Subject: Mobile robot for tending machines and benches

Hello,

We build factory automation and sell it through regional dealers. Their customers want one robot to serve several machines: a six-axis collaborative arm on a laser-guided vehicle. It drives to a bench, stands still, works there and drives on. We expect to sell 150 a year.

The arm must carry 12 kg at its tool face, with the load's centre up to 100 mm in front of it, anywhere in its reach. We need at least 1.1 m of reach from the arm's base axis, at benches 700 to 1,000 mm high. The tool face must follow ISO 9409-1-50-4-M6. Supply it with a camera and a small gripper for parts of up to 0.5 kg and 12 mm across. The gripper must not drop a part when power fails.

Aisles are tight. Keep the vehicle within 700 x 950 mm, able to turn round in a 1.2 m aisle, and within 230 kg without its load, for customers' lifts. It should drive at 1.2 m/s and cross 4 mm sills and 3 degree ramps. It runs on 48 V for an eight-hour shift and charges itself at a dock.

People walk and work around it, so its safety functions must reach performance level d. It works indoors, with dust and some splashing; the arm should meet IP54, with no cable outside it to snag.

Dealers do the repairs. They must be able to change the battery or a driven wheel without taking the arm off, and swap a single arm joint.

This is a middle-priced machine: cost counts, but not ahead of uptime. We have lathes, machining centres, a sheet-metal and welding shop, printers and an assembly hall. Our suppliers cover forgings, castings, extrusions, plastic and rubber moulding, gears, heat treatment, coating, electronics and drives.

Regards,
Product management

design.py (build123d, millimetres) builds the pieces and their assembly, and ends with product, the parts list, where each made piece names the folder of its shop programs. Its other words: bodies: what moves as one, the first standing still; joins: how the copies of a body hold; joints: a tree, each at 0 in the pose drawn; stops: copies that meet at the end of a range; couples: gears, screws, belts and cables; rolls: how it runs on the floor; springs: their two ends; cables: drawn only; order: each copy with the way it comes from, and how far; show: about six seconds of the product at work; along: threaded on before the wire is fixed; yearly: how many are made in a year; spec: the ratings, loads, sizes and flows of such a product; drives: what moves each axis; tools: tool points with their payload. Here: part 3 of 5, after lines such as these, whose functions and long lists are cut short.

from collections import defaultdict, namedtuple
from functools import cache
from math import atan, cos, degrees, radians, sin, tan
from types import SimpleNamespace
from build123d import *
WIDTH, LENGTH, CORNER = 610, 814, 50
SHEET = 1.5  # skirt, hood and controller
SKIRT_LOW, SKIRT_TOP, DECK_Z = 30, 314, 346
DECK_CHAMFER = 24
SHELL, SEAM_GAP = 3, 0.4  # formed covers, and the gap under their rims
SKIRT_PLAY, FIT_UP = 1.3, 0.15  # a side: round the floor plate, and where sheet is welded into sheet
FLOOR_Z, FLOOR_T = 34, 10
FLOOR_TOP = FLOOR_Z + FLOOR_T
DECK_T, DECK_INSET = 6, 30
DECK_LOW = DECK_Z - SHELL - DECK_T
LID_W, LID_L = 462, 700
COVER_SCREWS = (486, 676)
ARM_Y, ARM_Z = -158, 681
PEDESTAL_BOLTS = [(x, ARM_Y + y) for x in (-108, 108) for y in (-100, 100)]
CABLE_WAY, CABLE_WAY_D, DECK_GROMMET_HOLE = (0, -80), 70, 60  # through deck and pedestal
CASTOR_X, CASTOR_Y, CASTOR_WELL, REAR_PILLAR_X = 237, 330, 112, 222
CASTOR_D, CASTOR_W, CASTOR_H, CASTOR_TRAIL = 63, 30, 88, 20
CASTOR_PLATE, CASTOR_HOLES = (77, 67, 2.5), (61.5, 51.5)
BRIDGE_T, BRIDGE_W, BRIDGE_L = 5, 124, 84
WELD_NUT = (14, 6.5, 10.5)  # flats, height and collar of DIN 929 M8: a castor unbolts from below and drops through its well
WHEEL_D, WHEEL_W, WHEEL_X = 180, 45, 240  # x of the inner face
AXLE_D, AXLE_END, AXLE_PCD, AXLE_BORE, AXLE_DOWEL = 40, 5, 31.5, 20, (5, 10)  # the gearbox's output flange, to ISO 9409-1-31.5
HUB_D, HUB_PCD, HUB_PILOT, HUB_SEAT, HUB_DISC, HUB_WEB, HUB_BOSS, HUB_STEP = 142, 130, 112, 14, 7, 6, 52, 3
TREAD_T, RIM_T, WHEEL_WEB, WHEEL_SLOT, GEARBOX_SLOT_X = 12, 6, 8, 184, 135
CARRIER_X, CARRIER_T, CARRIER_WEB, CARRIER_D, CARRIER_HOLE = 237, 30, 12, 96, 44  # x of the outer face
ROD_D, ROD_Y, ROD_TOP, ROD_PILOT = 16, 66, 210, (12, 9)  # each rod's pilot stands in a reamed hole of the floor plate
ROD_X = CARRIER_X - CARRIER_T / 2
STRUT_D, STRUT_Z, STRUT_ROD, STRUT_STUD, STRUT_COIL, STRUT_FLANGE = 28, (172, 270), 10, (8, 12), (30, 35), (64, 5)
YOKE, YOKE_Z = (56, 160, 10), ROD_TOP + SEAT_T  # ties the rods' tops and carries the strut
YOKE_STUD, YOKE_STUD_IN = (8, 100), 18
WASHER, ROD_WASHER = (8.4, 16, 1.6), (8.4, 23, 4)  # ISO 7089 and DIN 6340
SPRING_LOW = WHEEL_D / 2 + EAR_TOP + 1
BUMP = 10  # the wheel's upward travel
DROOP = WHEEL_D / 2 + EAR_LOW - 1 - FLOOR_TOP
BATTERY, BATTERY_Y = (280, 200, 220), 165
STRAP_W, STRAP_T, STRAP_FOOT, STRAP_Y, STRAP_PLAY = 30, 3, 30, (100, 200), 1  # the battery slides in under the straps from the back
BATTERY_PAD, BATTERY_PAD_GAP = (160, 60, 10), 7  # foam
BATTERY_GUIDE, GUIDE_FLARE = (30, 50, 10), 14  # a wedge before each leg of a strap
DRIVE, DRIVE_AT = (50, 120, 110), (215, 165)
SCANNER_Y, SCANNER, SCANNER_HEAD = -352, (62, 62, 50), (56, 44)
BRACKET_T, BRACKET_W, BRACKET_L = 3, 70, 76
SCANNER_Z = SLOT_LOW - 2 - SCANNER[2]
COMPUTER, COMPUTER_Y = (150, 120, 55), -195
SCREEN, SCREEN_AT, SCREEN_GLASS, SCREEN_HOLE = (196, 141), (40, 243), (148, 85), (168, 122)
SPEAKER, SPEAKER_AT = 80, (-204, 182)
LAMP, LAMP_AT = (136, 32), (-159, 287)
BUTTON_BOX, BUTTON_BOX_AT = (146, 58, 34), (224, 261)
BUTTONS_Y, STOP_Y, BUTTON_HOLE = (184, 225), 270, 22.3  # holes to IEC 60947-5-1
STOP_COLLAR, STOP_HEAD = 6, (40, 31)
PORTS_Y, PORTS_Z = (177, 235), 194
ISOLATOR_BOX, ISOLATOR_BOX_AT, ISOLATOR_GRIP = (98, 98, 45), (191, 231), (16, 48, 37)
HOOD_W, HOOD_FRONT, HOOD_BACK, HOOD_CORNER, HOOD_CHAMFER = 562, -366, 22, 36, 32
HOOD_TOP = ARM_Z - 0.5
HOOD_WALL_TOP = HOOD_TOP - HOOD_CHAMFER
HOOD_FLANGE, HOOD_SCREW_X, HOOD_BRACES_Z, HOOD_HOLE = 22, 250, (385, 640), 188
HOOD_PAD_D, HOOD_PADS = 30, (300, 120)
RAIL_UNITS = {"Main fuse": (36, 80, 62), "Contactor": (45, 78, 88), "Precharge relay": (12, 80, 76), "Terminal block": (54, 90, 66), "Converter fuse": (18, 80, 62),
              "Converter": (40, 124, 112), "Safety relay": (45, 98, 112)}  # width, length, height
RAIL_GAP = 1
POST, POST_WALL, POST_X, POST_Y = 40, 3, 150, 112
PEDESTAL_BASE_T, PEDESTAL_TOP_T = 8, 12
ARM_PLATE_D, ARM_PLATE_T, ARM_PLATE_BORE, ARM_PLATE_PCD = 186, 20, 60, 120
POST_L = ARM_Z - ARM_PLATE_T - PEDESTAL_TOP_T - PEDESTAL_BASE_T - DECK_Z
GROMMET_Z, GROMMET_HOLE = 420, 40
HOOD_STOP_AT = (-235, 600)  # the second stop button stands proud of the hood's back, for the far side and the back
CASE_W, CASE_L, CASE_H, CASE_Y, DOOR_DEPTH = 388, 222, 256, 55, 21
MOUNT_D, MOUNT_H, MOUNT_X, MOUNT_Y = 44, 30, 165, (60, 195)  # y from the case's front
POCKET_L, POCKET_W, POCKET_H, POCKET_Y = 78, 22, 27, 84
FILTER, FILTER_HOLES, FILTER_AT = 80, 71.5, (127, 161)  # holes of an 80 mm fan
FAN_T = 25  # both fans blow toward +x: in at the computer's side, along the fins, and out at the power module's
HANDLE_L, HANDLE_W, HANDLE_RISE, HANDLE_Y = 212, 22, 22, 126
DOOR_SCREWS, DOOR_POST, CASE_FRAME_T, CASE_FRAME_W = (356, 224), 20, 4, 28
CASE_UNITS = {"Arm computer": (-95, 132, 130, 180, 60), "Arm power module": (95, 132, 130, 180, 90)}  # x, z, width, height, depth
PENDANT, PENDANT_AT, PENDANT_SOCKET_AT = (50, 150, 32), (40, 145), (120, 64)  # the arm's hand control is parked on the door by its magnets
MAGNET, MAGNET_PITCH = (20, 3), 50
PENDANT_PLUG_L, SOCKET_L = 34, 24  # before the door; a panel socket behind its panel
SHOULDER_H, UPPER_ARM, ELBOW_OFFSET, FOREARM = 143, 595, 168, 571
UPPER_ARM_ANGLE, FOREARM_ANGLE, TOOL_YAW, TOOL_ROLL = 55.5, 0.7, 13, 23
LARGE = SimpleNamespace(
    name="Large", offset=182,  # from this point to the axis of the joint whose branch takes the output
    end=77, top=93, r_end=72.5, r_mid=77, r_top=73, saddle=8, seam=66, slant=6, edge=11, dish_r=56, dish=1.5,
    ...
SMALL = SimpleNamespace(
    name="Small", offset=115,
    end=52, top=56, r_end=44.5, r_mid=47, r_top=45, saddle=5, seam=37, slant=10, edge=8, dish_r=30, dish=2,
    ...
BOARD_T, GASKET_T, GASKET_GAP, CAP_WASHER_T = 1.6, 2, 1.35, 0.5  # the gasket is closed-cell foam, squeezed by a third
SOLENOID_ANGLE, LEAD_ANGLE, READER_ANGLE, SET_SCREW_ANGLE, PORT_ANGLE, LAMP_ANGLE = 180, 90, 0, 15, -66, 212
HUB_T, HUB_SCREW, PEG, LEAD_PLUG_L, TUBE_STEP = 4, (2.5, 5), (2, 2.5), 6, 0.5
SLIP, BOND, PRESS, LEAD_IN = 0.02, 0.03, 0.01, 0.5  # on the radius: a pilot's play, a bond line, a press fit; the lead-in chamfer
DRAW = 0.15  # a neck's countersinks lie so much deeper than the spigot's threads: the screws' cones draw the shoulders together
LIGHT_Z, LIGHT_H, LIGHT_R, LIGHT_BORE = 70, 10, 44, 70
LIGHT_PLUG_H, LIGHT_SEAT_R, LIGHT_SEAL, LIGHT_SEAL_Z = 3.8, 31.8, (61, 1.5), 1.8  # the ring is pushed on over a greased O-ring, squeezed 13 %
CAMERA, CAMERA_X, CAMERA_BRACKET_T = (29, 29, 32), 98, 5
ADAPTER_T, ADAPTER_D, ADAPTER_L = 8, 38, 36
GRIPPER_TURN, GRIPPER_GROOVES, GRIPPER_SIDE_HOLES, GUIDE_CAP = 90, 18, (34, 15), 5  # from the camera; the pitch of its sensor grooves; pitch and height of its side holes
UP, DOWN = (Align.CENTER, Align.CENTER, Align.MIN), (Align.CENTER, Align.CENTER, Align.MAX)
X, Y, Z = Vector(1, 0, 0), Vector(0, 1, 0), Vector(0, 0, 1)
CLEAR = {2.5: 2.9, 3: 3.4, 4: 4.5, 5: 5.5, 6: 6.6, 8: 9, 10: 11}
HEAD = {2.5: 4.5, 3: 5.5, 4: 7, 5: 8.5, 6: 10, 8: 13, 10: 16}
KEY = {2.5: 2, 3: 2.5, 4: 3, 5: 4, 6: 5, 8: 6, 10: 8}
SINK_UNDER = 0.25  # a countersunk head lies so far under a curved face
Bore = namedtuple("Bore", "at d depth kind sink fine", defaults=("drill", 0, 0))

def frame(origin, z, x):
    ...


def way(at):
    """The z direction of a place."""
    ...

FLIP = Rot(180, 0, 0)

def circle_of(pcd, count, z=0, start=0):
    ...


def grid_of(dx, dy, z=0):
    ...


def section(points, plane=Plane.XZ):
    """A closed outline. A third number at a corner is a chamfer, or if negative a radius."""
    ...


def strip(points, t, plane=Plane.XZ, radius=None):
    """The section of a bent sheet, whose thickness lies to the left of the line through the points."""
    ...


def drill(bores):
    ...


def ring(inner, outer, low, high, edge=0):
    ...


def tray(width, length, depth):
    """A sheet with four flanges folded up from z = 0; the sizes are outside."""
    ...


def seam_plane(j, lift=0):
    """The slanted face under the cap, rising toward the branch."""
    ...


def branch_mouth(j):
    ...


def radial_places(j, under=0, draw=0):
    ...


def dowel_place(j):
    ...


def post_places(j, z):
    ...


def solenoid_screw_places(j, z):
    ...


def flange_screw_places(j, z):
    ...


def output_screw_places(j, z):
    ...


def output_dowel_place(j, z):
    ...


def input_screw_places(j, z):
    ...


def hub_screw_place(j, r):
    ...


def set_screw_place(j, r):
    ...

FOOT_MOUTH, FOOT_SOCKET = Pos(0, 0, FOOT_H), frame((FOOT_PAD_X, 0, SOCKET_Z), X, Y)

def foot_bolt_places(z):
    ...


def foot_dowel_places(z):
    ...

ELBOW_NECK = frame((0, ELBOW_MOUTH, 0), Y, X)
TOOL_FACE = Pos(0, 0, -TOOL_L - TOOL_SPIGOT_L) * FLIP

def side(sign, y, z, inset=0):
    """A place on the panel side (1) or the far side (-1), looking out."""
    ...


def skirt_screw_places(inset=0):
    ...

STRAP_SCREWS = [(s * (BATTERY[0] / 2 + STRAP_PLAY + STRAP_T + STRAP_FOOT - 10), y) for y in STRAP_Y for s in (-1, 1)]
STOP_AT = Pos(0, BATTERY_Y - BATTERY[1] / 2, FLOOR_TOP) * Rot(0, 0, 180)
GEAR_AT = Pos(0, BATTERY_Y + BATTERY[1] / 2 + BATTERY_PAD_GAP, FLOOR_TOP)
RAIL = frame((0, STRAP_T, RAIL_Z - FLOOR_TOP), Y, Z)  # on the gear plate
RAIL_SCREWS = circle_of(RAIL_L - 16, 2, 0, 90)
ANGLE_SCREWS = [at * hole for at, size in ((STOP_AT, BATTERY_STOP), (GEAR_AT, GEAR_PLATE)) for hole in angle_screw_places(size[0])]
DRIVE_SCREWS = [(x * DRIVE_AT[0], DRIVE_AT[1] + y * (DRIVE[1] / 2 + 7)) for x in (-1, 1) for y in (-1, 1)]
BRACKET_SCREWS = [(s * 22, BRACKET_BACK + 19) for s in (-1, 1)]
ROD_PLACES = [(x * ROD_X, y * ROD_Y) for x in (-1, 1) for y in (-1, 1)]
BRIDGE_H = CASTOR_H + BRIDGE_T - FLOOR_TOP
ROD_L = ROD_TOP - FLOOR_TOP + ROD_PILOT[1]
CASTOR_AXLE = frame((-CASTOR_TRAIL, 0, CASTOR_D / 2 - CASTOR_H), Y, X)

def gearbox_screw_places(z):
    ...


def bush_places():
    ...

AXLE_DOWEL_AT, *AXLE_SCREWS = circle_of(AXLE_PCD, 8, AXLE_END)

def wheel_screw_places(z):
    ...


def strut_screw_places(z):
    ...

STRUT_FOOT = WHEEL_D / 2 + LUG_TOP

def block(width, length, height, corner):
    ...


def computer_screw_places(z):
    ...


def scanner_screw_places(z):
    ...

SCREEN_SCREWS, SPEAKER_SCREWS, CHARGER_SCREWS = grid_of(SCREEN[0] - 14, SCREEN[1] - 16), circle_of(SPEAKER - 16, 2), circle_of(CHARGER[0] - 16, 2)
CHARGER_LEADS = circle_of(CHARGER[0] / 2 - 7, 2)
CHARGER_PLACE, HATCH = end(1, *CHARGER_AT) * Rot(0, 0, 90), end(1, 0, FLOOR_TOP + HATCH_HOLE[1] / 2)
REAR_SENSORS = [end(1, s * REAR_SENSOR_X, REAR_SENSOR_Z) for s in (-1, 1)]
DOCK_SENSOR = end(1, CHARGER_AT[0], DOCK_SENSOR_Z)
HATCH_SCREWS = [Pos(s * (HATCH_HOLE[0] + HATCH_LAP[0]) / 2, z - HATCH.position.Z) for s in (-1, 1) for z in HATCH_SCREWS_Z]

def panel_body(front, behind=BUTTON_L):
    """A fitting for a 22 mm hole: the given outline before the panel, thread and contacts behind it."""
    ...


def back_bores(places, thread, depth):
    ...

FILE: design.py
# ---------------------------------------------------------------- deck, pedestal and hood
def mount_places(z):
    return [Pos(x, CASE_Y + y, z) for x in (-MOUNT_X, MOUNT_X) for y in MOUNT_Y]


REAR_SCREWS = [(s * REAR_PILLAR_X, CASTOR_Y) for s in (-1, 1)]
HOOD_SCREWS = [(s * HOOD_SCREW_X, HOOD_BACK + HOOD_FLANGE - 8) for s in (-1, 1)]


def deck_holes(cable_way):
    for d, places in ((CLEAR[10], PEDESTAL_BOLTS), (CLEAR[6], [*REAR_SCREWS, *mount_places(0)]), (cable_way, [CABLE_WAY])):
        with Locations(*places):
            Circle(d / 2, mode=Mode.SUBTRACT)


def deck_plate_blank():
    with BuildPart() as part:
        with BuildSketch(Plane.XY.offset(DECK_LOW)):
            RectangleRounded(WIDTH - 2 * DECK_INSET, LENGTH - 2 * DECK_INSET, CORNER - DECK_INSET)
            deck_holes(CABLE_WAY_D)
            for x, y, width, length in ((0, 165, 240, 290), (-195, -160, 80, 280), (195, -160, 80, 280), (0, -190, 140, 110)):
                with Locations((x, y)):
                    RectangleRounded(width, length, 20, mode=Mode.SUBTRACT)  # lightening
        extrude(amount=DECK_T)
    return part.part


def cover_screw_places(z):
    return [*grid_of(*COVER_SCREWS, z), *(Pos(x, y, z) for x, y in HOOD_SCREWS)]


def deck_plate_bores():
    return [Bore(at, 5, DECK_T + 2, "tap") for at in cover_screw_places(DECK_LOW + DECK_T)]


def make_deck_plate():
    with BuildPart() as part:
        add(deck_plate_blank())
        drill(deck_plate_bores())
    return part.part


def make_deck_lid():
    with BuildPart() as part:
        with BuildSketch(Plane.XY.offset(DECK_Z - SHELL)):
            RectangleRounded(LID_W, LID_L, 6)
            deck_holes(DECK_GROMMET_HOLE)
        extrude(amount=SHELL)
    return part.part


def chamfered_cap(width, length, corner, run, rise, blend, inset=0, below=0):
    """A low body whose sides lean in by run over rise, from z = 0; inset gives the room in it, below carries it further down."""
    slope = run / rise
    grow = below * slope - inset * (1 + slope**2) ** 0.5
    with BuildPart() as body:
        with BuildSketch(Plane.XY.offset(-below)):
            RectangleRounded(width + 2 * grow, length + 2 * grow, corner + grow)
        extrude(amount=rise + below - inset, taper=degrees(atan(slope)))
        fillet(body.edges().group_by(Axis.Z)[-1], blend - inset)
    return body.part


DECK_CAP = (WIDTH, LENGTH, CORNER, DECK_CHAMFER, DECK_Z - SKIRT_TOP, 2 * SHELL)
HOOD_CAP = (HOOD_W, 2 * (ARM_Y - HOOD_FRONT) + 2 * HOOD_CORNER, HOOD_CORNER, HOOD_CHAMFER, HOOD_CHAMFER, SHELL + 0.5)
HOOD_CAP_Y = HOOD_FRONT + HOOD_CAP[1] / 2


def deck_opening():
    return RectangleRounded(LID_W + 1.5, LID_L + 1.5, 6.5)


def make_deck_cover():
    with BuildPart() as part:
        add(chamfered_cap(*DECK_CAP))
        add(chamfered_cap(*DECK_CAP, SHELL, 1), mode=Mode.SUBTRACT)
        with BuildSketch():
            deck_opening()
            with Locations(*cover_screw_places(0)):
                Circle(3, mode=Mode.ADD)
        extrude(amount=DECK_Z, mode=Mode.SUBTRACT)
    return part.part


def make_hood_top():
    with BuildPart() as part:
        add(chamfered_cap(*HOOD_CAP))
        add(chamfered_cap(*HOOD_CAP, SHELL, 1), mode=Mode.SUBTRACT)
        split(bisect_by=Plane((0, HOOD_BACK - HOOD_CAP_Y, 0), z_dir=-Y))
        with Locations((0, ARM_Y - HOOD_CAP_Y, HOOD_CHAMFER)):
            Hole(HOOD_HOLE / 2, SHELL)
    return part.part


def make_hood_wall():
    """Slides off forward, from under the hood's top, and frees the vehicle's computer and the arm's plug."""
    x = HOOD_W / 2
    with BuildPart() as part:
        extrude(strip([(-x, HOOD_BACK), (-x, HOOD_FRONT), (x, HOOD_FRONT), (x, HOOD_BACK)], SHEET, Plane.XY, HOOD_CORNER - SHEET), HOOD_WALL_TOP - SEAM_GAP - DECK_Z, dir=Z)
    return part.part


def brace_screw_places(z):
    return [frame((s * HOOD_SCREW_X, HOOD_BACK, z - HOOD_FLANGE / 2 - 1), Y, X) for s in (-1, 1)]


def make_hood_brace():
    """Stiffens the wall, forks round the pedestal's posts and takes the screws of the hood's back"""
    inset, back = SHEET + FIT_UP, HOOD_BACK - 2 * SHEET
    with BuildPart() as part:
        extrude(strip([(HOOD_FRONT, 0), (back, 0), (back, -HOOD_FLANGE)], SHEET, Plane.YZ), HOOD_W / 2, both=True)
        with BuildSketch():
            with Locations((0, HOOD_FRONT + inset)):
                RectangleRounded(HOOD_W - 2 * inset, LENGTH, HOOD_CORNER - inset, align=(Align.CENTER, Align.MIN))
            with Locations((0, ARM_Y - POST_Y - POST / 2 - 1)):
                RectangleRounded(2 * POST_X + POST + 2, LENGTH, 5, align=(Align.CENTER, Align.MIN), mode=Mode.SUBTRACT)
        extrude(amount=HOOD_FLANGE, both=True, mode=Mode.INTERSECT)
        with Locations(*brace_screw_places(0)):
            Hole(CLINCH[5][0] / 2, 2 * SHEET)
    return part.part


HOOD_PAD_H = HOOD_TOP - SHELL - ARM_Z + ARM_PLATE_T


def make_hood_pad():
    """Carries the hood's top on the pedestal"""
    with BuildPart() as part:
        Cylinder(HOOD_PAD_D / 2, HOOD_PAD_H, align=UP)
    return part.part


HOOD_STOP = frame((HOOD_STOP_AT[0], HOOD_BACK, HOOD_STOP_AT[1]), Y, X)


def make_hood_back():
    x, top, face = HOOD_W / 2 - SHEET - SEAM_GAP, HOOD_TOP - SHELL, HOOD_BACK - SHEET
    lean = HOOD_W / 2 - SHELL * 2**0.5 - 2 * SEAM_GAP
    with BuildPart() as part:
        extrude(strip([(face - HOOD_FLANGE, top - SHEET), (face, top - SHEET), (face, DECK_Z), (HOOD_BACK + HOOD_FLANGE, DECK_Z)], SHEET, Plane.YZ), x, both=True)
        for s in (-1, 1):
            corner = [(x + 1, HOOD_WALL_TOP - 0.1), (lean, HOOD_WALL_TOP - 0.1), (lean - 25, HOOD_WALL_TOP + 24.9), (lean - 40, HOOD_WALL_TOP + 24.9), (lean - 40, top + 1), (x + 1, top + 1)]
            extrude(section([(s * u, v) for u, v in corner]), 2 * HOOD_BACK, both=True, mode=Mode.SUBTRACT)
        with Locations(*[(x, y, DECK_Z + SHEET) for x, y in HOOD_SCREWS]):
            Hole(3, SHEET)
        with Locations(frame((0, HOOD_BACK, GROMMET_Z), Y, X)):
            Hole(GROMMET_HOLE / 2, SHEET)
        with Locations(HOOD_STOP):
            Hole(BUTTON_HOLE / 2, SHEET)
        with Locations(*[at for z in HOOD_BRACES_Z for at in brace_screw_places(z)]):
            Hole(3.5, SHEET)
    return part.part


def grommet(hole, panel, wall):
    r = hole / 2
    with BuildPart() as part:
        revolve(section([(r - wall, 2.5), (r + 3, 2.5, -1), (r + 3, 0), (r, 0), (r, -panel), (r + 3, -panel), (r + 3, -panel - 2.5, -1), (r - wall, -panel - 2.5)]), Axis.Z)
    return part.part


def pedestal_outline(margin):
    return RectangleRounded(2 * POST_X + POST + 2 * margin, 2 * POST_Y + POST + 2 * margin, 10)


def pedestal_base_blank():
    with BuildPart() as part:
        with BuildSketch():
            pedestal_outline(8)
            with Locations(*[(x, y - ARM_Y) for x, y in PEDESTAL_BOLTS]):
                Circle(CLEAR[10] / 2, mode=Mode.SUBTRACT)
            with Locations((CABLE_WAY[0], CABLE_WAY[1] - ARM_Y)):
                Circle(CABLE_WAY_D / 2, mode=Mode.SUBTRACT)
            with Locations((0, COMPUTER_Y - ARM_Y)):
                RectangleRounded(COMPUTER[0] - 20, COMPUTER[1] - 20, 15, mode=Mode.SUBTRACT)
        extrude(amount=PEDESTAL_BASE_T)
    return part.part


def pedestal_base_bores():
    return [Bore(Pos(0, COMPUTER_Y - ARM_Y, 0) * at, 4, PEDESTAL_BASE_T + 2, "tap") for at in computer_screw_places(PEDESTAL_BASE_T)]


def make_pedestal_base():
    with BuildPart() as part:
        add(pedestal_base_blank())
        drill(pedestal_base_bores())
    return part.part


def make_pedestal_post():
    with BuildPart() as part:
        with BuildSketch():
            RectangleRounded(POST, POST, 2 * POST_WALL)
            RectangleRounded(POST - 2 * POST_WALL, POST - 2 * POST_WALL, POST_WALL, mode=Mode.SUBTRACT)
        extrude(amount=POST_L)
    return part.part


def make_pedestal_top():
    with BuildPart() as part:
        with BuildSketch():
            pedestal_outline(8)
            Circle(ARM_PLATE_BORE / 2, mode=Mode.SUBTRACT)
            with Locations(*[(x, y - ARM_Y) for x, y in PEDESTAL_BOLTS], *grid_of(2 * POST_X, 2 * POST_Y)):
                Circle(11, mode=Mode.SUBTRACT)  # the driver's way to the pedestal's bolts; vents of the posts
            with Locations(*circle_of(ARM_PLATE_PCD, 4)):
                Circle(6, mode=Mode.SUBTRACT)
        extrude(amount=PEDESTAL_TOP_T)
    return part.part


def arm_plate_blank():
    return ring(ARM_PLATE_BORE / 2, ARM_PLATE_D / 2, 0, ARM_PLATE_T, 1)


def arm_plate_bores():
    return [*(Bore(at, 8, ARM_PLATE_T + 3, "tap") for at in foot_bolt_places(ARM_PLATE_T)), *(Bore(at, 6, 10, "ream") for at in foot_dowel_places(ARM_PLATE_T)),
            *(Bore(at, 10, ARM_PLATE_T + 3, "tap") for at in circle_of(ARM_PLATE_PCD, 4, ARM_PLATE_T))]


def make_arm_plate():
    with BuildPart() as part:
        add(arm_plate_blank())
        drill(arm_plate_bores())
    return part.part


# ---------------------------------------------------------------- arm controller: its origin is the middle of its lower front edge
CLINCH = {5: (6.4, 8.7, 2), 6: (8.7, 11, 4)}  # shank, body, height
FILTER_PLACES = [frame((s * CASE_W / 2, *FILTER_AT), s * X, s * Y) for s in (-1, 1)]
HANDLE_SCREWS = [Pos(s * (HANDLE_L / 2 - 14), HANDLE_Y, CASE_H) for s in (-1, 1)]
CASE_BACK = frame((0, CASE_L, CASE_H / 2), Y, -X)
DOOR = CASE_BACK * Pos(0, 0, DOOR_POST + SHEET) * FLIP
PENDANT_PLACE, PENDANT_SOCKET = (frame((x, DOOR.position.Y, z), Y, -X) for x, z in (PENDANT_AT, PENDANT_SOCKET_AT))
PENDANT_STOP = Pos(0, (PENDANT[1] - PENDANT[0]) / 2, PENDANT[2] - STOP_COLLAR)
PENDANT_MAGNETS = [Pos(0, k * MAGNET_PITCH) for k in (-1, 0, 1)]
CASE_INLET = frame((0, 0, GROMMET_Z - DECK_Z - MOUNT_H), -Y, X)


def unit_screw_places(name):
    x, z, width, height, depth = CASE_UNITS[name]
    return [frame((x, 0, z + s * (height / 2 - 15)), -Y, X) for s in (-1, 1)]


def make_controller_shell():
    x = CASE_W / 2
    with BuildPart() as part:
        extrude(strip([(x, 0), (x, CASE_H), (-x, CASE_H), (-x, 0)], SHEET), CASE_L, dir=Y)
        with Locations(*[(s * x, POCKET_Y, CASE_H) for s in (-1, 1)]):
            Box(2 * POCKET_W, POCKET_L, 2 * POCKET_H, mode=Mode.SUBTRACT)
        for d, places in ((FILTER - 6, FILTER_PLACES), (CLEAR[3], [f * at for f in FILTER_PLACES for at in grid_of(FILTER_HOLES, FILTER_HOLES)]), (CLINCH[5][0], HANDLE_SCREWS)):
            with Locations(*places):
                Hole(d / 2, SHEET)
    return part.part


def make_controller_base():
    x, top = CASE_W / 2 - SHEET - FIT_UP, CASE_H - SHEET - FIT_UP
    with BuildPart() as part:
        extrude(strip([(0, top), (0, 0), (CASE_L, 0)], SHEET, Plane.YZ), x, both=True)
        chamfer(part.edges().filter_by(Axis.Y).group_by(Axis.Z)[-1], SHEET)
        for d, places in ((CLINCH[6][0], [Pos(0, -CASE_Y, 0) * at for at in mount_places(SHEET)]), (GROMMET_HOLE, [CASE_INLET]), (CLEAR[4], [at for name in CASE_UNITS for at in unit_screw_places(name)])):
            with Locations(*places):
                Hole(d / 2, SHEET)
    return part.part


def case_frame_blank():
    width, height = CASE_W - 2 * (SHEET + FIT_UP), CASE_H - 2 * (SHEET + FIT_UP)
    with BuildPart() as part:
        with BuildSketch():
            RectangleRounded(width, height, 2)
            RectangleRounded(width - 2 * CASE_FRAME_W, height - 2 * CASE_FRAME_W, 10, mode=Mode.SUBTRACT)
        extrude(amount=-CASE_FRAME_T)
    return part.part


def case_frame_bores():
    return [Bore(at, 4, CASE_FRAME_T + 2, "tap") for at in grid_of(*DOOR_SCREWS)]


def make_controller_frame():
    with BuildPart() as part:
        add(case_frame_blank())
        drill(case_frame_bores())
    return part.part


def make_controller_door():
    with BuildPart() as part:
        add(tray(CASE_W, CASE_H, DOOR_DEPTH))
        with Locations(*grid_of(*DOOR_SCREWS, SHEET)):
            Hole(CLEAR[4] / 2, SHEET)
        with Locations(DOOR.inverse() * PENDANT_SOCKET):
            Hole(BUTTON_HOLE / 2, SHEET)
    return part.part


def make_hand_control():
    """Goes to the tool with whoever guides the arm, and puts a stop button in that hand"""
    with BuildPart() as part:
        add(block(*PENDANT, 16))
        fillet(part.edges().group_by(Axis.Z)[-1], 6)
        with Locations((0, -PENDANT[1] / 6, PENDANT[2])), GridLocations(0, 24, 1, 3):
            Cylinder(7, 1.5, align=UP)  # power, enable and start
        with Locations(*PENDANT_MAGNETS):
            Cylinder(MAGNET[0] / 2 + BOND, MAGNET[1], align=UP, mode=Mode.SUBTRACT)
    return part.part


def make_hand_control_socket():
    return panel_body([(13, 0), (13, 3, 0.5), (11, 3), (11, 18, 1), (8, 18), (5, PENDANT_PLUG_L), (0, PENDANT_PLUG_L)], SOCKET_L)


def make_controller_pocket():
    """Lines the notch in the upper edge; the hand control's lead can be hooked over its bar. The origin is on the case's edge."""
    wall = 4
    with BuildPart() as part:
        extrude(section([(-SHEET, -SHEET, SHEET), (-POCKET_W - wall, -SHEET), (-POCKET_W - wall, -POCKET_H - wall, 3), (-SHEET, -POCKET_H - wall)]), POCKET_L / 2 + wall, both=True)
        Box(2 * POCKET_W, POCKET_L, 2 * POCKET_H, mode=Mode.SUBTRACT)
        with Locations((-8, 0, -9)):
            Cylinder(3, POCKET_L + wall, rotation=(90, 0, 0))
    return part.part

def make_filter():
    with BuildPart() as part:
        add(block(FILTER + 2, FILTER + 2, 8, 4))
        with Locations(*grid_of(FILTER_HOLES, FILTER_HOLES, 8)):
            CounterBoreHole(CLEAR[3] / 2, 3, 3.5, 8)
    return part.part


def fan_bores():
    return [Bore(face * at, 3, 8, "tap") for face in (Pos(0, 0, FAN_T), FLIP) for at in grid_of(FILTER_HOLES, FILTER_HOLES)]


def make_fan():
    """Blows along its z, and mounts by either face."""
    with BuildPart() as part:
        add(block(FILTER, FILTER, FAN_T, 3))
        Hole(FILTER / 2 - 2)
        Cylinder(16, FAN_T, align=UP)
        with Locations(*circle_of(FILTER / 2 + 14, 7, FAN_T / 2)):
            Box(24, 18, 1.2, rotation=(40, 0, 0))  # blades
        drill(fan_bores())
    return part.part


def make_handle():
    x, foot, t = HANDLE_L / 2, 42, 10
    with BuildPart() as part:
        with BuildSketch(Plane.XZ):
            with BuildLine():
                Polyline((foot - x, 0), (-x, 0), (-x, t + 2), (foot - x, t + 2))
                ThreePointArc((foot - x, t + 2), (0, HANDLE_RISE + 4), (x - foot, t + 2))
                Polyline((x - foot, t + 2), (x, t + 2), (x, 0), (x - foot, 0))
                ThreePointArc((x - foot, 0), (0, HANDLE_RISE + 4 - t), (foot - x, 0))
            make_face()
        extrude(amount=HANDLE_W / 2, both=True)
        with Locations(*[(at.position.X, 0, t + 2) for at in HANDLE_SCREWS]):
            CounterBoreHole(CLEAR[5] / 2, 5, 6, t + 2)
    return part.part


def make_mount():
    with BuildPart() as part:
        revolve(section([(0, 0), (MOUNT_D / 2 - 4, 0, -2), (MOUNT_D / 2, MOUNT_H), (3, MOUNT_H), (3, MOUNT_H + 8, 0.5), (0, MOUNT_H + 8)]), Axis.Z)
        drill(back_bores([Location()], 6, 9))
    return part.part


def case_unit_bores(name):
    return back_bores(circle_of(CASE_UNITS[name][3] - 30, 2, 0, 90), 4, 8)


def case_unit(name):
    """A module on the front wall"""
    x, z, width, height, depth = CASE_UNITS[name]
    with BuildPart() as part:
        add(block(width, height, depth, 3))
        with GridLocations(0, 12, 1, 13), Locations((0, 0, depth)):
            Box(width, 5, 12, mode=Mode.SUBTRACT)  # cooling fins, along the fans' draught
        drill(case_unit_bores(name))
    return part.part


# ---------------------------------------------------------------- standard parts
def screw(standard, d, length):
    """ISO 4762 cap, ISO 7380 button or ISO 10642 countersunk screw; the origin lies on the face that bears, or on top of a countersunk head."""
    r = d / 2
    head = {"ISO4762": [(r, 0), (HEAD[d] / 2, 0), (HEAD[d] / 2, d, d / 10), (0, d)],
            "ISO7380": [(r, 0), (0.95 * d, 0), (0.95 * d, 0.1 * d), (0.75 * d, 0.38 * d), (0.4 * d, 0.55 * d), (0, 0.55 * d)],
            "ISO10642": [(r, -0.62 * d), (1.12 * d, 0), (0, 0)]}[standard]
    with BuildPart() as part:
        revolve(section([(0, -length), (r, -length, 0.12 * d), *head]), Axis.Z)
        with BuildSketch(Plane.XY.offset(head[-1][1])):
            RegularPolygon(KEY[d] / 2 * (1 if standard == "ISO4762" else 0.8), 6, major_radius=False)
        extrude(amount=-0.35 * d, mode=Mode.SUBTRACT)
    return part.part


def set_screw(d, length):
    """ISO 4026; the origin lies on its top."""
    with BuildPart() as part:
        revolve(section([(0, -length), (d / 2, -length, 0.12 * d), (d / 2, 0), (0, 0)]), Axis.Z)
        with BuildSketch():
            RegularPolygon(d / 4, 6, major_radius=False)
        extrude(amount=-0.7 * d, mode=Mode.SUBTRACT)
    return part.part


def lock_nut(d):
    """ISO 7040."""
    with BuildPart() as part:
        with BuildSketch():
            RegularPolygon(HEAD[d] / 2, 6, major_radius=False)
        extrude(amount=0.85 * d)
        Cylinder(0.76 * d, 1.15 * d, align=UP)
        Hole(d / 2)
    return part.part


def weld_nut(d):
    """DIN 929; its collar centres it in the hole."""
    flats, height, collar = WELD_NUT
    with BuildPart() as part:
        with BuildSketch():
            RegularPolygon(flats / 2, 6, major_radius=False)
        extrude(amount=height)
        Cylinder(collar / 2 - 0.1, 0.9, align=DOWN)
        Hole(d / 2)
    return part.part


def washer(bore, outside, t):
    return ring(bore / 2, outside / 2, 0, t)


def threaded_rod(d, length):
    """The origin lies on its top."""
    with BuildPart() as part:
        Cylinder(d / 2, length, align=DOWN)
        chamfer(part.edges().filter_by(GeomType.CIRCLE), d / 10)
    return part.part


def magnet(d, t):
    with BuildPart() as part:
        Cylinder(d / 2, t, align=UP)
        chamfer(part.edges().filter_by(GeomType.CIRCLE), 0.15)
    return part.part


def o_ring(bore, cord):
    with BuildPart() as part:
        Torus((bore + cord) / 2, cord / 2)
    return part.part


def dowel(d, length):
    with BuildPart() as part:
        Cylinder(d / 2, length, align=UP)
        chamfer(part.edges().filter_by(GeomType.CIRCLE), d / 10)
    return part.part


def standoff(d, length):
    with BuildPart() as part:
        with BuildSketch():
            RegularPolygon(HEAD[d] / 2, 6, major_radius=False, rotation=30)
        extrude(amount=length)
        Cylinder(d / 2, 2 * d, align=DOWN)
        with Locations((0, 0, length)):
            Hole(d / 2, 2 * d + 1)
    return part.part


def clinch_nut(d):
    shank, body, height = CLINCH[d]
    with BuildPart() as part:
        revolve(section([(d / 2, -0.9), (shank / 2, -0.9), (shank / 2, 0), (body / 2, 0), (body / 2, height), (d / 2, height)]), Axis.Z)
    return part.part


# ---------------------------------------------------------------- where every copy stands, and in which order it goes in
PLACES, BODIES = defaultdict(list), defaultdict(list)
ORDER, JOINS, JOINTS, STOPS, COUPLES, DRIVES, SPRINGS, WHEELS = [], [], [], [], [], [], [], []
# Every screw in a tapped hole of metal goes in with medium-strength thread locker. In the joints "glue" is a retaining compound; in the link tubes and under the linings it is an epoxy.
STANDARD = {"Set screw": "ISO4026", "Lock nut": "ISO7040", "O-ring": "ORING", "Cap screw": "ISO4762", "Button screw": "ISO7380", "Countersunk screw": "ISO10642", "Dowel": "ISO2338", "Clinch nut": "CLINCH",
            "Stud": "ROD", "Washer": "ISO7089", "Magnet": "MAGNET"}
SHORT_WAY, LONG_WAY = 60, 400  # how far a fastener, and any other piece, comes


def place(body, name, at):
    PLACES[name].append(at)
    BODIES[body].append(f"{name}-{len(PLACES[name])}")
    return BODIES[body][-1]


def bring(steps, names, side, travel=None, **how):
    travel = travel or (SHORT_WAY if any(word in names[0] for word in ("screw", "nut", "Dowel", "Standoff", "Stud")) else LONG_WAY)
    steps.append({"put": names, **how} if how or not steps else {"put": names, "from": side, "travel": travel})


def put(steps, body, name, places, side=None, join=None, **how):
    """Places copies and brings them in from side, or each along its own z; join is (other copy, kind)."""
    places = places if isinstance(places, list) else [places]
    names, by_side = [place(body, name, at) for at in places], defaultdict(list)
    for copy, at in zip(names, places):
        by_side[tuple(round(v, 6) for v in (way(at) if side is None else side))].append(copy)
        if join:
            JOINS.append([copy, *join])
    for direction, copies in by_side.items():
        bring(steps, copies, direction, **how)
    return names if len(names) > 1 else names[0]


def put_unit(steps, parts, side):
    """The parts of one bought unit: (body, name, place) each."""
    names = [place(*part) for part in parts]
    bring(steps, names, side)
    return names


def put_group(steps, name, group, side, travel=LONG_WAY):
    steps += [{"group": name, "steps": group}, {"put": ["@" + name], "from": side, "travel": travel}]


def hinge(name, on, moves, at, axis, limits=None, **more):
    JOINTS.append({"name": name, "type": "hinge", "on": on, "moves": moves, "at": at, "axis": axis, **({"range": limits} if limits else {}), **more})


def slide(name, on, moves, at, axis, limits, stops, **more):
    JOINTS.append({"name": name, "type": "slide", "on": on, "moves": moves, "at": at, "axis": axis, "range": limits, **more})
    STOPS.extend({"joint": name, "at": limit, "between": pair} for limit, pair in zip(limits, stops))


HERE, V = Location(), "vehicle"
BEHIND = Pos(0, 0, -SHEET) * FLIP  # a panel's other face


def build_castors(steps, floor):
    bridges = []
    for k, at in enumerate(grid_of(2 * CASTOR_X, 2 * CASTOR_Y, FLOOR_TOP), 1):
        nutted = []
        bridges.append(put(nutted, V, "Castor bridge", at, join=(floor, "weld")))
        put(nutted, V, "Weld nut M8", [at * hole for hole in grid_of(*CASTOR_HOLES[::-1], BRIDGE_H)], join=(bridges[-1], "weld"))
        put_group(steps, f"castor bridge {k}", nutted, Z)
    for x, y in REAR_SCREWS:
        put(steps, V, "Rear pillar", Pos(x, y, CASTOR_H + BRIDGE_T), join=(bridges[1 if x < 0 else 3], "weld"))
    for k, corner in enumerate(grid_of(2 * CASTOR_X, 2 * CASTOR_Y, CASTOR_H), 1):
        at, fork, wheel = corner * Rot(0, 0, -90), f"castor fork {k}", f"castor wheel {k}"
        names = put_unit(steps, [(V, "Castor plate", at), (fork, "Castor fork", at), (wheel, "Castor wheel", at * CASTOR_AXLE)], -Z)
        put(steps, V, "Cap screw M8x20", [at * hole * FLIP for hole in grid_of(*CASTOR_HOLES, -CASTOR_PLATE[2])])
        hinge(f"castor swivel {k}", V, fork, at.position, Z)
        hinge(wheel, fork, wheel, (at * CASTOR_AXLE).position, X)
        WHEELS.append([wheel, names[2]])


def build_wheel_unit(steps, floor, name, sign):
    at, carrier_body, wheel = frame((sign * CARRIER_X, 0, WHEEL_D / 2), sign * X, sign * Y), f"{name} carrier", f"{name} wheel"
    rods = [Pos(x, y, 0) for x, y in ROD_PLACES if x * sign > 0]
    put(steps, V, "Guide rod", [rod * Pos(0, 0, ROD_TOP - ROD_L) for rod in rods])
    put(steps, V, "Rod washer", [rod * Pos(0, 0, FLOOR_Z) * FLIP for rod in rods], travel=SHORT_WAY)
    put(steps, V, "Cap screw M8x20", [rod * Pos(0, 0, FLOOR_Z - ROD_WASHER[2]) * FLIP for rod in rods])
    put(steps, V, "Stud M{}x{}".format(*YOKE_STUD), [rod * Pos(0, 0, ROD_TOP - YOKE_STUD_IN + YOKE_STUD[1]) for rod in rods])  # with high-strength thread locker
    unit = []
    carrier = put(unit, carrier_body, "Wheel carrier", at)
    bushes = put(unit, carrier_body, "Guide bush", [at * bush for bush in bush_places()], join=(carrier, "press"))
    motor = put_unit(unit, [(carrier_body, "Wheel gear motor", at), (wheel, "Wheel gear motor shaft", at)], -sign * X)
    put(unit, carrier_body, "Cap screw M6x20", [at * hole for hole in gearbox_screw_places(0)])
    put(unit, wheel, "Dowel {}x{}".format(*AXLE_DOWEL), at * AXLE_DOWEL_AT * Pos(0, 0, -AXLE_DOWEL[1] / 2), join=(motor[1], "press"))
    put(unit, wheel, "Wheel hub", at)
    put(unit, wheel, "Cap screw M5x12", [at * hole * Pos(0, 0, HUB_WEB) for hole in AXLE_SCREWS])
    centre, tread = put_unit(unit, [(wheel, "Drive wheel centre", at), (wheel, "Drive wheel tread", at)], sign * X)
    put(unit, wheel, "Cap screw M6x16", [at * hole for hole in wheel_screw_places(HUB_SEAT + WHEEL_WEB)])
    put_group(steps, f"{name} wheel unit", unit, Z)
    springs = put(steps, V, "Wheel spring", [rod * Pos(0, 0, SPRING_LOW) for rod in rods])
    seats = put(steps, V, "Spring seat", [rod * Pos(0, 0, ROD_TOP) for rod in rods])
    yoke = Pos(sign * ROD_X, 0, YOKE_Z)
    put(steps, V, "Yoke", yoke)
    put(steps, V, "Washer M8", [rod * Pos(0, 0, YOKE_Z + YOKE[2]) for rod in rods], travel=YOKE_STUD[1])
    put(steps, V, "Lock nut M8", [rod * Pos(0, 0, YOKE_Z + YOKE[2] + WASHER[2]) for rod in rods], travel=YOKE_STUD[1])  # run down by turns
    lock = put_unit(steps, [(V, "Suspension lock", yoke * Pos(0, 0, YOKE[2])), (carrier_body, "Suspension lock rod", Pos(sign * ROD_X, 0, STRUT_FOOT))], Z)
    put(steps, V, "Cap screw M6x16", [yoke * hole for hole in strut_screw_places(YOKE[2] + STRUT_FLANGE[1])])
    SPRINGS.extend({"copy": spring, "from": [carrier_body, rod.position + Z * SPRING_LOW], "to": [V, rod.position + Z * ROD_TOP]} for spring, rod in zip(springs, rods))
    slide(f"{name} suspension", V, carrier_body, rods[0].position + Z * WHEEL_D / 2, Z, [-DROOP, BUMP], [[bushes[1], floor], [bushes[0 if sign > 0 else 2], seats[0]]], holds_by=lock)
    hinge(wheel, carrier_body, wheel, at.position, X)
    DRIVES.append({"joint": wheel, "by": motor, "rated": 24, "peak": 60, "speed": 900, "brake": True})
    WHEELS.append([wheel, tread])


def rail_unit_places():
    y, places = (RAIL_GAP - sum(width + RAIL_GAP for width, length, height in RAIL_UNITS.values())) / 2, {}
    for name, (width, length, height) in RAIL_UNITS.items():
        places[name], y = GEAR_AT * RAIL * Pos(0, y + width / 2, 7.5), y + width + RAIL_GAP
    return places


def build_supply(steps):
    """Battery and gear plate go in, and come out, through the hatch."""
    put(steps, V, "Battery", Pos(0, BATTERY_Y, FLOOR_TOP), Y)
    gear, screws = [], [GEAR_AT * RAIL * at for at in RAIL_SCREWS]
    plate = put(gear, V, "Gear plate", GEAR_AT)
    put(gear, V, "Clinch nut M5", [at * Pos(0, 0, -STRAP_T) * FLIP for at in screws], join=(plate, "press"))
    put(gear, V, "Battery pad", GEAR_AT * frame((0, 0, BATTERY_PAD[1] / 2 + 15), -Y, X), join=(plate, "glue"))
    rail = put(gear, V, "Mounting rail", GEAR_AT * RAIL)
    put(gear, V, "Cap screw M5x8", [at * Pos(0, 0, 1) for at in screws])
    for name, at in rail_unit_places().items():
        put(gear, V, name, at, join=(rail, "clamp"))  # each by its own spring clip
    put_group(steps, "gear plate", gear, Y)
    put(steps, V, "Cap screw M8x12", ANGLE_SCREWS[2:])


def build_electrics(steps):
    on_floor = lambda points, z=0: [Pos(x, y, FLOOR_TOP + z) for x, y in points]
    put(steps, V, "Wheel drive", [Pos(s * DRIVE_AT[0], DRIVE_AT[1], FLOOR_TOP) * Rot(0, 0, 90 - 90 * s) for s in (-1, 1)])
    put(steps, V, "Cap screw M4x10", on_floor(DRIVE_SCREWS, 3))
    put(steps, V, "Battery stop", STOP_AT)
    put(steps, V, "Battery strap", on_floor([(0, y) for y in STRAP_Y]))
    put(steps, V, "Cap screw M8x12", [*on_floor(STRAP_SCREWS, STRAP_T), *ANGLE_SCREWS[:2]])
    scanner, at = [], Pos(0, SCANNER_Y, SCANNER_Z)
    put(scanner, V, "Scanner bracket", HERE)
    put(scanner, V, "Laser scanner", at)
    put(scanner, V, "Cap screw M4x8", [at * hole for hole in scanner_screw_places(-BRACKET_T)])
    put_group(steps, "scanner", scanner, Z)
    put(steps, V, "Cap screw M5x10", on_floor(BRACKET_SCREWS, BRACKET_T))


BUTTON_PANEL, ISOLATOR_PANEL = BUTTON_BOX[2], ISOLATOR_BOX[2]  # the recesses' floors behind the skirt's face


def build_skirt(steps):
    group = []
    skirt = put(group, V, "Skirt", HERE)
    put(group, V, "Clinch nut M5", [HATCH * at * BEHIND for at in HATCH_SCREWS], join=(skirt, "press"))
    floor = put(group, V, "Slot floor", HERE, Y, (skirt, "weld"))
    ceiling = put(group, V, "Slot ceiling", HERE, Z, (floor, "weld"))
    put(group, V, "Slot lip", HERE, -Y, (ceiling, "weld"))
    put(group, V, "Button box", side(1, *BUTTON_BOX_AT, BUTTON_PANEL + SHEET), -X, (skirt, "weld"))
    put(group, V, "Isolator box", side(-1, *ISOLATOR_BOX_AT, ISOLATOR_PANEL + SHEET), X, (skirt, "weld"))
    buttons, stop = [side(1, y, BUTTON_BOX_AT[1], BUTTON_PANEL) for y in BUTTONS_Y], side(1, STOP_Y, BUTTON_BOX_AT[1], BUTTON_PANEL)
    ports, isolator = [side(1, y, PORTS_Z) for y in PORTS_Y], side(-1, *ISOLATOR_BOX_AT, ISOLATOR_PANEL)
    put(group, V, "Green button", buttons)
    put_unit(group, [(V, "Stop button body", stop), (V, "Stop button head", stop)], X)
    put(group, V, "Service port", ports)
    put(group, V, "Isolator", isolator)
    put(group, V, "Rear sensor", REAR_SENSORS)
    put(group, V, "Dock sensor", DOCK_SENSOR)
    put(group, V, "Panel nut", [at * BEHIND for at in (*buttons, stop, *ports, isolator, *REAR_SENSORS, DOCK_SENSOR)])
    screen, speaker, charger = side(1, *SCREEN_AT), side(1, *SPEAKER_AT), CHARGER_PLACE
    case, *foils = put_unit(group, [(V, name, screen) for name in ("Touchscreen case", "Touchscreen front", "Touchscreen glass")], X)
    JOINS.extend([foil, case, "glue"] for foil in foils)
    put(group, V, "Speaker", speaker)
    put(group, V, "Cap screw M3x6", [*(screen * at * BEHIND for at in SCREEN_SCREWS), *(speaker * at * BEHIND for at in SPEAKER_SCREWS)])
    body, *contacts = put_unit(group, [(V, "Charging block", charger), *((V, "Charging contact", charger * at * Pos(0, 0, 14)) for at in CHARGER_LEADS)], Y)
    JOINS.extend([contact, body, "press"] for contact in contacts)
    put(group, V, "Cap screw M5x10", [charger * at * BEHIND for at in CHARGER_SCREWS])
    for sign in (-1, 1):
        lens = put(group, V, "Lamp lens", side(sign, *LAMP_AT, SHEET), -sign * X, (skirt, "glue"))
        put(group, V, "Lamp bar", side(sign, *LAMP_AT, SHEET + 3) * FLIP, join=(lens, "glue"))
    put_group(steps, "skirt", group, Z)
    put(steps, V, "Button screw M3x8", skirt_screw_places())


CASE = Pos(0, CASE_Y, DECK_Z + MOUNT_H)


def build_controller():
    steps, shell_group, door_group, pendant_group = [], [], [], []
    base = put(steps, V, "Controller base", CASE)
    put(steps, V, "Clinch nut M6", mount_places(DECK_Z + MOUNT_H + SHEET), join=(base, "press"))
    shell = put(shell_group, V, "Controller shell", CASE)
    put(shell_group, V, "Clinch nut M5", [CASE * at * Pos(0, 0, -SHEET) * FLIP for at in HANDLE_SCREWS], join=(shell, "press"))
    put_group(steps, "controller shell", shell_group, Z)
    JOINS.append([shell, base, "weld"])
    put(steps, V, "Controller frame", CASE * CASE_BACK, join=(shell, "weld"))
    for s, at in zip((-1, 1), FILTER_PLACES):
        put(steps, V, "Controller pocket", CASE * Pos(s * CASE_W / 2, POCKET_Y, CASE_H) * Rot(0, 0, 90 - 90 * s), join=(shell, "glue"), path=[(-s * X - Z) * SHORT_WAY, Y * LONG_WAY])
        put(steps, V, "Fan", CASE * at * Pos(0, 0, -SHEET) * (Pos(0, 0, -FAN_T) if s > 0 else FLIP), path=[-s * X * SHORT_WAY, Y * LONG_WAY])
        put(steps, V, "Filter", CASE * at)
        put(steps, V, "Cap screw M3x12", [CASE * at * hole for hole in grid_of(FILTER_HOLES, FILTER_HOLES, 4.5)])
    for name, (x, z, *size) in CASE_UNITS.items():
        put(steps, V, name, CASE * frame((x, SHEET, z), Y, -X))
        put(steps, V, "Button screw M4x8", [CASE * at for at in unit_screw_places(name)])
    put(steps, V, "Grommet", CASE * CASE_INLET)
    put(steps, V, "Standoff M4x20", [CASE * CASE_BACK * at for at in grid_of(*DOOR_SCREWS)])
    door = put(door_group, V, "Controller door", CASE * DOOR)
    put(door_group, V, "Hand control socket", CASE * PENDANT_SOCKET)
    put(door_group, V, "Panel nut", CASE * PENDANT_SOCKET * BEHIND)
    put_group(steps, "controller door", door_group, Y)
    put(steps, V, "Button screw M4x8", [CASE * CASE_BACK * at for at in grid_of(*DOOR_SCREWS, DOOR_POST + SHEET)])
    pendant, head = put_unit(pendant_group, [(V, "Hand control", CASE * PENDANT_PLACE), (V, "Hand control stop head", CASE * PENDANT_PLACE * PENDANT_STOP)], Y)
    magnets = put(pendant_group, V, "Magnet {}x{}".format(*MAGNET), [CASE * PENDANT_PLACE * at for at in PENDANT_MAGNETS], -Y, (pendant, "glue"))
    put_group(steps, "hand control", pendant_group, Y)
    JOINS.extend([magnet, door, "magnet"] for magnet in magnets)
    put(steps, V, "Handle", CASE * Pos(0, HANDLE_Y, CASE_H))
    put(steps, V, "Cap screw M5x10", [CASE * at * Pos(0, 0, 6) for at in HANDLE_SCREWS])
    put(steps, V, "Rubber mount", mount_places(DECK_Z), -Z)
    return steps


FOOT = Pos(0, ARM_Y, ARM_Z)


def build_top(steps):
    """Pedestal and deck lift off on six screws, for the scanner and the gear motors."""
    deck = []
    put(deck, V, "Deck plate", HERE)
    put(deck, V, "Deck cover", Pos(0, 0, SKIRT_TOP))
    put(deck, V, "Button screw M5x8", grid_of(*COVER_SCREWS, DECK_Z))
    put(deck, V, "Deck lid", HERE)
    put(deck, V, "Deck grommet", Pos(*CABLE_WAY, DECK_Z))
    put_group(deck, "controller", build_controller(), Z)
    put(deck, V, "Cap screw M6x16", [at * FLIP for at in mount_places(DECK_LOW)])
    put_group(steps, "deck", deck, Z)
    put(steps, V, "Button screw M6x20", [Pos(x, y, DECK_Z) for x, y in REAR_SCREWS])
    pedestal, at, top_z = [], Pos(0, ARM_Y, DECK_Z), PEDESTAL_BASE_T + POST_L
    base = put(pedestal, V, "Pedestal base", at)
    posts = put(pedestal, V, "Pedestal post", [at * post for post in grid_of(2 * POST_X, 2 * POST_Y, PEDESTAL_BASE_T)], join=(base, "weld"))
    top = put(pedestal, V, "Pedestal top", at * Pos(0, 0, top_z))
    JOINS.extend([top, post, "weld"] for post in posts)
    plate = put(pedestal, V, "Arm plate", FOOT * Pos(0, 0, -ARM_PLATE_T))
    put(pedestal, V, "Cap screw M10x30", [at * hole * FLIP for hole in circle_of(ARM_PLATE_PCD, 4, top_z)], travel=60)
    put(pedestal, V, "Dowel 6x14", [FOOT * hole for hole in foot_dowel_places(-8)], join=(plate, "press"))
    computer = Pos(0, COMPUTER_Y, DECK_Z + PEDESTAL_BASE_T)
    put(pedestal, V, "Vehicle computer", computer, -Y)
    put(pedestal, V, "Cap screw M4x8", [computer * hole for hole in computer_screw_places(2)], travel=60)
    put_group(steps, "pedestal", pedestal, Z)
    put(steps, V, "Cap screw M10x35", [Pos(x, y, DECK_Z + PEDESTAL_BASE_T) for x, y in PEDESTAL_BOLTS])
    put(steps, V, "Hood pad", [at * pad for pad in grid_of(*HOOD_PADS, top_z + PEDESTAL_TOP_T)], join=(top, "glue"))
    hood = []
    back = put(hood, V, "Hood back", HERE)
    put(hood, V, "Hood top", Pos(0, HOOD_CAP_Y, HOOD_WALL_TOP), join=(back, "glue"))  # an elastic adhesive, which lets the plastic grow on the steel
    put(hood, V, "Grommet", frame((0, HOOD_BACK, GROMMET_Z), Y, X))
    put_unit(hood, [(V, "Stop button body", HOOD_STOP), (V, "Stop button head", HOOD_STOP)], Y)
    put(hood, V, "Panel nut", HOOD_STOP * BEHIND)
    put_group(steps, "hood", hood, Z)
    put(steps, V, "Button screw M5x10", [Pos(x, y, DECK_Z + SHEET) for x, y in HOOD_SCREWS])


def build_hood_wall(steps):
    """It goes on once the arm's cable is plugged in."""
    front = []
    wall = put(front, V, "Hood wall", Pos(0, 0, DECK_Z))
    for z in HOOD_BRACES_Z:
        nutted = []
        brace = put(nutted, V, "Hood brace", Pos(0, 0, z), join=(wall, "weld"))
        put(nutted, V, "Clinch nut M5", [hole * Pos(0, 0, -2 * SHEET) * FLIP for hole in brace_screw_places(z)], join=(brace, "press"))
        put_group(front, f"hood brace at {z}", nutted, Y)
    put_group(steps, "hood wall", front, -Y)
    put(steps, V, "Button screw M5x6", [hole for z in HOOD_BRACES_Z for hole in brace_screw_places(z)])


def build_vehicle(steps):
    floor = put(steps, V, "Floor plate", HERE)
    guides = [Pos(s * (BATTERY[0] / 2 + STRAP_PLAY), y + STRAP_W / 2 + 3, FLOOR_TOP + BATTERY_GUIDE[2] / 2) * Rot(0, 90 - 90 * s, 0) for y in STRAP_Y for s in (-1, 1)]
    put(steps, V, "Battery guide", guides, Z, (floor, "weld"))
    build_castors(steps, floor)
    for name, sign in (("left", 1), ("right", -1)):
        build_wheel_unit(steps, floor, name, sign)
    build_electrics(steps)
    put(steps, V, "Pillar", [Pos(x, y, FLOOR_TOP) for x, y in PEDESTAL_BOLTS])
    put(steps, V, "Cap screw M10x30", [Pos(x, y, FLOOR_Z) * FLIP for x, y in PEDESTAL_BOLTS])
    put(steps, V, "Skirt tape", [HERE, Rot(0, 0, 180)], join=(floor, "glue"), in_place="wound")
    build_skirt(steps)
    build_top(steps)
    build_supply(steps)
    put(steps, V, "Hatch", HATCH)
    put(steps, V, "Button screw M5x6", [HATCH * at * Pos(0, 0, SHEET) for at in HATCH_SCREWS])


UPPER_WAY, FORE_WAY = X.rotate(Axis.Y, -UPPER_ARM_ANGLE), X.rotate(Axis.Y, -FOREARM_ANGLE)
WRIST_UP = Z.rotate(Axis.Y, -FOREARM_ANGLE)
TOOL_WAY = Y * cos(radians(TOOL_YAW)) + FORE_WAY * sin(radians(TOOL_YAW))
J1 = frame(FOOT.position + Z * SHOULDER_H, Z, Y)
J2 = frame(J1.position + Y * LARGE.offset, Y, UPPER_WAY)
J3 = frame(J2.position + UPPER_WAY * UPPER_ARM, Y, -UPPER_WAY)
ELBOW = frame(J3.position - Y * ELBOW_OFFSET, WRIST_UP, FORE_WAY)
J4 = frame(ELBOW.position + FORE_WAY * FOREARM, -Y, -FORE_WAY)
J5 = frame(J4.position + Y * SMALL.offset, WRIST_UP, -Y)
J6 = frame(J5.position - WRIST_UP * SMALL.offset, -TOOL_WAY, WRIST_UP)
TOOL_FLANGE = J6 * Pos(0, 0, SMALL.shoulder) * Rot(0, 0, 90 + TOOL_ROLL)
TOOL = TOOL_FLANGE * TOOL_FACE
GRIPPER_AT = TOOL * Pos(0, 0, CAMERA_BRACKET_T + ADAPTER_L) * Rot(0, 0, GRIPPER_TURN)
ArmAxis = namedtuple("ArmAxis", "name size at neck housing output axis limits")
BEND = FOREARM_ANGLE - UPPER_ARM_ANGLE
AXES = [ArmAxis("J1", LARGE, J1, FOOT * FOOT_MOUTH, "shoulder", V, Z, [-360, 360]),
        ArmAxis("J2", LARGE, J2, J1 * branch_mouth(LARGE), "upper arm", "shoulder", -Y, [-85 - UPPER_ARM_ANGLE, 265 - UPPER_ARM_ANGLE]),
        ArmAxis("J3", LARGE, J3, ELBOW * ELBOW_NECK, "upper arm", "forearm", -Y, [-175 - BEND, 175 - BEND]),
        ArmAxis("J4", SMALL, J4, J5 * branch_mouth(SMALL), "forearm", "wrist 1", -Y, [-85, 265]),
        ArmAxis("J5", SMALL, J5, J6 * branch_mouth(SMALL), "wrist 1", "wrist 2", WRIST_UP, [-360 + TOOL_YAW, 360 + TOOL_YAW]),
        ArmAxis("J6", SMALL, J6, TOOL_FLANGE, "wrist 2", "tool", TOOL_WAY, [-360 + TOOL_ROLL, 360 + TOOL_ROLL])]


def output_frame(axis):
    """The joint's frame, turned as its output stands."""
    return axis.neck * Pos(0, 0, -axis.size.shoulder)


def put_dowel(steps, j, body, neck, holder):
    put(steps, body, f"Dowel {j.dowel}x{j.dowel_l}", neck * dowel_place(j) * Pos(0, 0, -0.6 * j.dowel_l), join=(holder, "press"))


def close_neck(steps, j, body, neck, band="band"):
    put(steps, body, f"Countersunk screw M{j.radial}x{j.radial_l}", [neck * at for at in radial_places(j, SINK_UNDER, DRAW)], travel=j.radial_l + 4)
    put(steps, body, f"{j.name} {band}", neck, in_place="opened")  # a closed ring, stretched and rolled into its groove


def put_clutch_plate(steps, j, body, name, at, side):
    lined = []
    plate = put(lined, body, f"{j.name} clutch plate", at)
    lining = put(lined, body, f"{j.name} clutch lining", at, join=(plate, "glue"))
    put_group(steps, name, lined, side)
    return lining

def build_joint(axis):
    """One joint, built aside from the output end to the cap. It comes apart in the reverse order; only the support ring's demountable bond is broken."""
    j, at, out, fixed, turning = axis.size, axis.at, output_frame(axis), axis.housing, axis.output
    up, fast, clutch, pin_body, size = way(at), f"{axis.name} rotor", f"{axis.name} brake star", f"{axis.name} brake pin", j.name
    steps, shaft_group, drive, output, board_group, plate_group, cap_group = [], [], [], [], [], [], []
    case = put(steps, fixed, f"{size} housing", at)
    put_dowel(steps, j, fixed, at * branch_mouth(j), case)
    stack, windings = put_unit(steps, [(fixed, f"{size} stator", at), (fixed, f"{size} stator windings", at)], -up)
    put(steps, fixed, f"{size} lead plug", at * Rot(0, 0, LEAD_ANGLE) * Pos(j.lead_r, 0, j.floor), join=(case, "press"))
    put(steps, fixed, f"{size} bearing spring", at, -up)
    shaft = put(shaft_group, fast, f"{size} motor shaft", at)
    magnets = put(shaft_group, fast, f"{size} rotor", at, -up, (shaft, "glue"))
    inner, outer = put_unit(shaft_group, [(fast, f"{size} bearing inner ring", at), (fixed, f"{size} bearing outer ring", at)], up)
    spline, bearing, cam = put_unit(drive, [(fixed, f"{size} reducer case", at), (turning, f"{size} reducer output", out), (fast, f"{size} reducer input", at)], up)
    put(drive, turning, "Dowel {}x{}".format(*j.out_dowel), out * output_dowel_place(j, j.out + j.out_dowel[1] / 2), join=(bearing, "press"))
    put_group(drive, f"{axis.name} shaft", shaft_group, up)
    put(drive, fast, f"Cap screw M{j.input_screw}x{j.input_l}", [at * hole for hole in input_screw_places(j, j.input_end + j.web)])
    put_group(steps, f"{axis.name} drive", drive, -up)
    put(steps, fixed, f"Cap screw M{j.screw}x{j.flange_l}", [at * hole for hole in flange_screw_places(j, j.seat - j.flange_t)])
    flange = put(output, turning, "Tool output flange" if turning == "tool" else f"{size} output flange", out)
    put(output, turning, f"{size} cable tube", at * Rot(0, 0, SET_SCREW_ANGLE), join=(flange, "glue"))
    put(output, turning, f"{size} lip seal", out, join=(flange, "press"))
    put(output, turning, f"{size} tube bush", out * Pos(0, 0, j.out - j.plate_t) * FLIP, join=(flange, "press"))
    put_group(steps, f"{axis.name} output", output, -up)
    put(steps, turning, f"Cap screw M{j.out_screw}x{j.out_l}", [out * hole for hole in output_screw_places(j, j.out - j.plate_t)])
    put(steps, fast, f"{size} bearing spacer", at)
    support = put(steps, fast, f"{size} support ring", at, join=(shaft, "glue"))
    steady = put_unit(steps, [(fast, f"{size} tube bearing outer ring", at), (turning, f"{size} tube bearing inner ring", out)], up)
    put_clutch_plate(steps, j, fast, f"{axis.name} lower clutch plate", at * Pos(0, 0, j.clutch_z), up)
    star = put(steps, clutch, f"{size} brake star", at * Pos(0, 0, j.star_z))
    lining = put_clutch_plate(steps, j, fast, f"{axis.name} upper clutch plate", at * Pos(0, 0, j.shim_z) * FLIP, up)
    put(steps, fast, f"{size} clutch shim", at)
    put(steps, fast, f"{size} clutch spring", at)
    put(steps, fast, f"{size} retaining ring", at)
    put(steps, fast, f"{size} motor encoder ring", at)
    put(steps, fast, "Set screw M{}x{}".format(*HUB_SCREW), at * hub_screw_place(j, j.flats / 2 + HUB_SCREW[1]), travel=HUB_SCREW[1] + 4)
    brake = at * Rot(0, 0, SOLENOID_ANGLE)
    solenoid, pin = put_unit(steps, [(fixed, f"{size} brake solenoid", brake), (pin_body, f"{size} brake pin", brake * Pos(j.pin_r, 0, 0))], up)
    put(steps, fixed, f"Cap screw M{j.foot_screw}x6", [at * hole for hole in solenoid_screw_places(j, j.floor + 2)])
    put(steps, fixed, f"Standoff M{j.post}x{j.lower_post}", [at * hole for hole in post_places(j, j.floor)])
    board, reader = put(board_group, fixed, f"{size} servo board", at * Pos(0, 0, j.board_z)), at * Rot(0, 0, READER_ANGLE)
    put(board_group, fixed, "Motor encoder reader", reader * Pos(j.ring_r - 2.5, 0, j.board_z) * FLIP, join=(board, "solder"))
    put(board_group, fixed, "Output encoder reader", reader * Pos(j.absolute_r - 1, 0, j.board_z + BOARD_T), join=(board, "solder"))
    put_group(steps, f"{axis.name} board", board_group, up)
    put(steps, fixed, f"Standoff M{j.post}x{j.upper_post}", [at * hole for hole in post_places(j, j.board_z + BOARD_T)])
    put(steps, turning, f"{size} output encoder ring", at)
    put(steps, turning, "Set screw M{}x{}".format(*j.set_screw), at * set_screw_place(j, j.tip_flat + j.set_screw[1]), travel=j.set_screw[1] + 2)
    plate = put(plate_group, fixed, f"{size} cable plate", at * Pos(0, 0, j.plate_z))
    put(plate_group, fixed, "Elbow harness grip" if axis.name == "J3" else f"{size} harness grip", at * Pos(0, 0, j.plate_z) * Rot(0, 0, PORT_ANGLE), join=(plate, "snap"))
    put_group(steps, f"{axis.name} cable plate", plate_group, up)
    cover = put(cap_group, fixed, "Light cap" if turning == "tool" else f"{size} cap", at)
    put(cap_group, fixed, f"{size} cap gasket", at * Location(seam_plane(j, -GASKET_T)), -up, (cover, "glue"))
    put_group(steps, f"{axis.name} cap", cap_group, up)
    seats = [at * hole for hole in post_places(j, j.plate_z + j.plate + j.cap_wall)]
    put(steps, fixed, f"{size} cap washer", seats, travel=SHORT_WAY)
    put(steps, fixed, f"Cap screw M{j.post}x{3 * j.post if j is LARGE else 10}", [seat * Pos(0, 0, CAP_WASHER_T) for seat in seats])
    if turning == "tool":
        put(steps, fixed, "Status lamp", at * Pos(0, 0, LIGHT_Z + LIGHT_PLUG_H), join=(cover, "glue"))
        seal = put(steps, fixed, "O-ring {}x{}".format(*LIGHT_SEAL), at * Pos(0, 0, LIGHT_Z + LIGHT_SEAL_Z), in_place="opened")  # stretched into its groove
        light = put(steps, fixed, "Light ring", at * Pos(0, 0, LIGHT_Z), join=(seal, "press"))
        put(steps, fixed, "Teach button", at * Pos(0, 0, LIGHT_Z + LIGHT_H - 3), join=(light, "glue"))
    JOINS.extend([[stack, case, "glue"], [inner, shaft, "press"], [steady[0], support, "glue"]])
    before, after = (turning, fixed) if axis.name in ("J1", "J2") else (fixed, turning)
    hinge(axis.name, before, after, at.position, axis.axis, axis.limits)
    hinge(fast, fixed, fast, at.position, axis.axis)
    hinge(f"{axis.name} slip clutch", fast, clutch, at.position, axis.axis, holds_by=[lining, star])
    slide(pin_body, fixed, pin_body, (brake * Pos(j.pin_r, 0, j.star_z)).position, -up, [0, j.stroke + 1], [[pin, solenoid]] * 2, holds_by=[solenoid, pin])
    COUPLES.append({"follows": fast, "drive": axis.name, "ratio": j.ratio if after == fixed else -j.ratio, "between": [cam, bearing], "unit": True})
    DRIVES.append({"joint": axis.name, "by": [stack, magnets], "rated": j.rated, "peak": j.peak, "speed": j.speed, "brake": True})
    return steps
